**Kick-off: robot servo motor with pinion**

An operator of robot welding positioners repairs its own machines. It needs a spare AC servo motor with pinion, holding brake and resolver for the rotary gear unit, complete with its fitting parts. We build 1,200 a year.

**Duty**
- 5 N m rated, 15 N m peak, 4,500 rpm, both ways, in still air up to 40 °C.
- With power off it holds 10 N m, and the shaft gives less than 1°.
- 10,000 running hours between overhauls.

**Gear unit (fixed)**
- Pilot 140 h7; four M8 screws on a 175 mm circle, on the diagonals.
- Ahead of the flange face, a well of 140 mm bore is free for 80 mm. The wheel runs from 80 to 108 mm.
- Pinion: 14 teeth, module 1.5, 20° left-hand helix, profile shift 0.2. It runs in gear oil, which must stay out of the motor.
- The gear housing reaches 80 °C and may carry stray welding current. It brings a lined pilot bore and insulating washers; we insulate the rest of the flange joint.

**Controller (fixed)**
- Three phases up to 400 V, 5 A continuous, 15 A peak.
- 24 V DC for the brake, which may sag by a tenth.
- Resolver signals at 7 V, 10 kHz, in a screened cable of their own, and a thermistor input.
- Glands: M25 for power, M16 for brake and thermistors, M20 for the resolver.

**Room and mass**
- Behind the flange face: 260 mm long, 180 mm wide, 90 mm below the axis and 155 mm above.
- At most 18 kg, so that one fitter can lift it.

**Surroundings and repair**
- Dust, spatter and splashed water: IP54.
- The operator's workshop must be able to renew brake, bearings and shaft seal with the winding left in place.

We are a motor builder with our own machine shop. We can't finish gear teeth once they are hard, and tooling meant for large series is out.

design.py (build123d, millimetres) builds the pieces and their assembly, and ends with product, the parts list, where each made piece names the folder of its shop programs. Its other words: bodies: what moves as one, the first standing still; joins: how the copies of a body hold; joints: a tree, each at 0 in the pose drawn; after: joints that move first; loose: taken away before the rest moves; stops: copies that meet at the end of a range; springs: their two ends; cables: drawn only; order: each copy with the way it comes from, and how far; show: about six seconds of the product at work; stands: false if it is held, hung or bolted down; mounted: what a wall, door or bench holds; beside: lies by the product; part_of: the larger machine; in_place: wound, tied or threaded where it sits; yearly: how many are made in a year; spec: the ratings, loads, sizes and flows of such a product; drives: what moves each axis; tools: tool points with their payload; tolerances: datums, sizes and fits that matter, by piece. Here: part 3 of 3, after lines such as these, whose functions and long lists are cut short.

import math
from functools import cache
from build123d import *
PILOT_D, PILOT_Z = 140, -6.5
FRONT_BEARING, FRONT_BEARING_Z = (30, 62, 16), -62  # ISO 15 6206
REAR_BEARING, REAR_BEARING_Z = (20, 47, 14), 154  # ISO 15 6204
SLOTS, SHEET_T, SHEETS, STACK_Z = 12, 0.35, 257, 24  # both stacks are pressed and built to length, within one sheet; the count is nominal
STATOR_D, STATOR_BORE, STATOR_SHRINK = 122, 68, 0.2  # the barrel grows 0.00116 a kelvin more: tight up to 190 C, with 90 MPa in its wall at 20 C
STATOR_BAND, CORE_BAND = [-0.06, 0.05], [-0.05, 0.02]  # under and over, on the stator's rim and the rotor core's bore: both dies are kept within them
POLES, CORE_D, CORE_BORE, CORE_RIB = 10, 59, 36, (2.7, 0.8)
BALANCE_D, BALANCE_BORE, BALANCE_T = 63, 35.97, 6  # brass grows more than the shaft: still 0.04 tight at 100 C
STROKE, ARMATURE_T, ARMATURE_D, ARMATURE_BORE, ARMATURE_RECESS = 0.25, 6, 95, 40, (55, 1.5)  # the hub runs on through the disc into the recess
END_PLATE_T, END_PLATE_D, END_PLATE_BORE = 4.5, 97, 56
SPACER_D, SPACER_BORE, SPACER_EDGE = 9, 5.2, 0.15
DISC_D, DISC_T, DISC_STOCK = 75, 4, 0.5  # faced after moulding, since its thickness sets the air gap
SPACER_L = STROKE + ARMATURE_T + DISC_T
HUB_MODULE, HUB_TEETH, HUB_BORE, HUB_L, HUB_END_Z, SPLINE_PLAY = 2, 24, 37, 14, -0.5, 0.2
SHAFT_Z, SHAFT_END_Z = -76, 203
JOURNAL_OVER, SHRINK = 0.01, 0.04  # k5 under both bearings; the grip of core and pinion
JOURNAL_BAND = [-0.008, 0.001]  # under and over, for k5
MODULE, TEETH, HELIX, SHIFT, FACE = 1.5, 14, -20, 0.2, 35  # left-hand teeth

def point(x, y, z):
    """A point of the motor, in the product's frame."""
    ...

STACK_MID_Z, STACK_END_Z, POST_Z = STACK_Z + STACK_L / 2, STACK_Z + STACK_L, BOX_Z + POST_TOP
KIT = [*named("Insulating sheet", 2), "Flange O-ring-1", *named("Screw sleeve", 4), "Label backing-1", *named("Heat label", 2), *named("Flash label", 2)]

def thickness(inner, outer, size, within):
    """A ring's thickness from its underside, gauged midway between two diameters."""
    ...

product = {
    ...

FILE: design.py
    "tolerances": {
        # The shrink fits, which stay tight when the motor is warm
        "Brake hub": {"features": [{"at": [HUB_BORE / 2, 0, HUB_L / 2], "size": "H7"}]},
        "Balance ring": {"features": [{"at": [BALANCE_BORE / 2, 0, BALANCE_T / 2], "size": "JS7"}]},
        "Rotor sheet": {"features": [{"at": [CORE_BORE / 2, 0, SHEET_T / 2], "size": CORE_BAND}]},
        "Stator sheet": {"features": [{"at": [(STATOR_D + STATOR_SHRINK) / 2, 0, SHEET_T / 2], "size": STATOR_BAND}]},
        "Barrel": {"features": [{"at": [STATOR_D / 2, 0, STACK_MID_Z], "size": "H7"}]},
        # The bearings' journals, and the pilot that enters the gearbox
        "Shaft": {"features": [{"at": [(bore + JOURNAL_OVER) / 2, 0, z + width / 2 - SHAFT_Z], "size": JOURNAL_BAND}
                               for (bore, _, width), z in ((FRONT_BEARING, FRONT_BEARING_Z), (REAR_BEARING, REAR_BEARING_Z))]},
        "Cup": {"features": [{"at": [PILOT_D / 2, 0, PILOT_Z / 2], "size": "h7"}]},
        # The three thicknesses that set the brake's air gap
        "Brake spacer": thickness(SPACER_BORE, SPACER_D, SPACER_L, 0.02),
        "Brake armature": thickness(ARMATURE_RECESS[0], DISC_D, ARMATURE_T, 0.01),
        "Friction disc": thickness(END_PLATE_BORE, DISC_D, DISC_T, 0.03),
    },
    "part_of": "welding positioner's gear unit",
    "stands": False,
    "mounted": ["Barrel-1"],
    "beside": KIT,
    "spec": {"grams": 15000, "volts": 400, "watts": 2400, "mates": [["Barrel-1", "PCD 175"]],
             "loads": [{"joint": "shaft", "newton_metres": 15}, {"on": "Pinion-1", "newtons": 1450, "way": [0, 0, -1], "at": point(0, 0, SHAFT_Z - FACE / 2)}]},
}
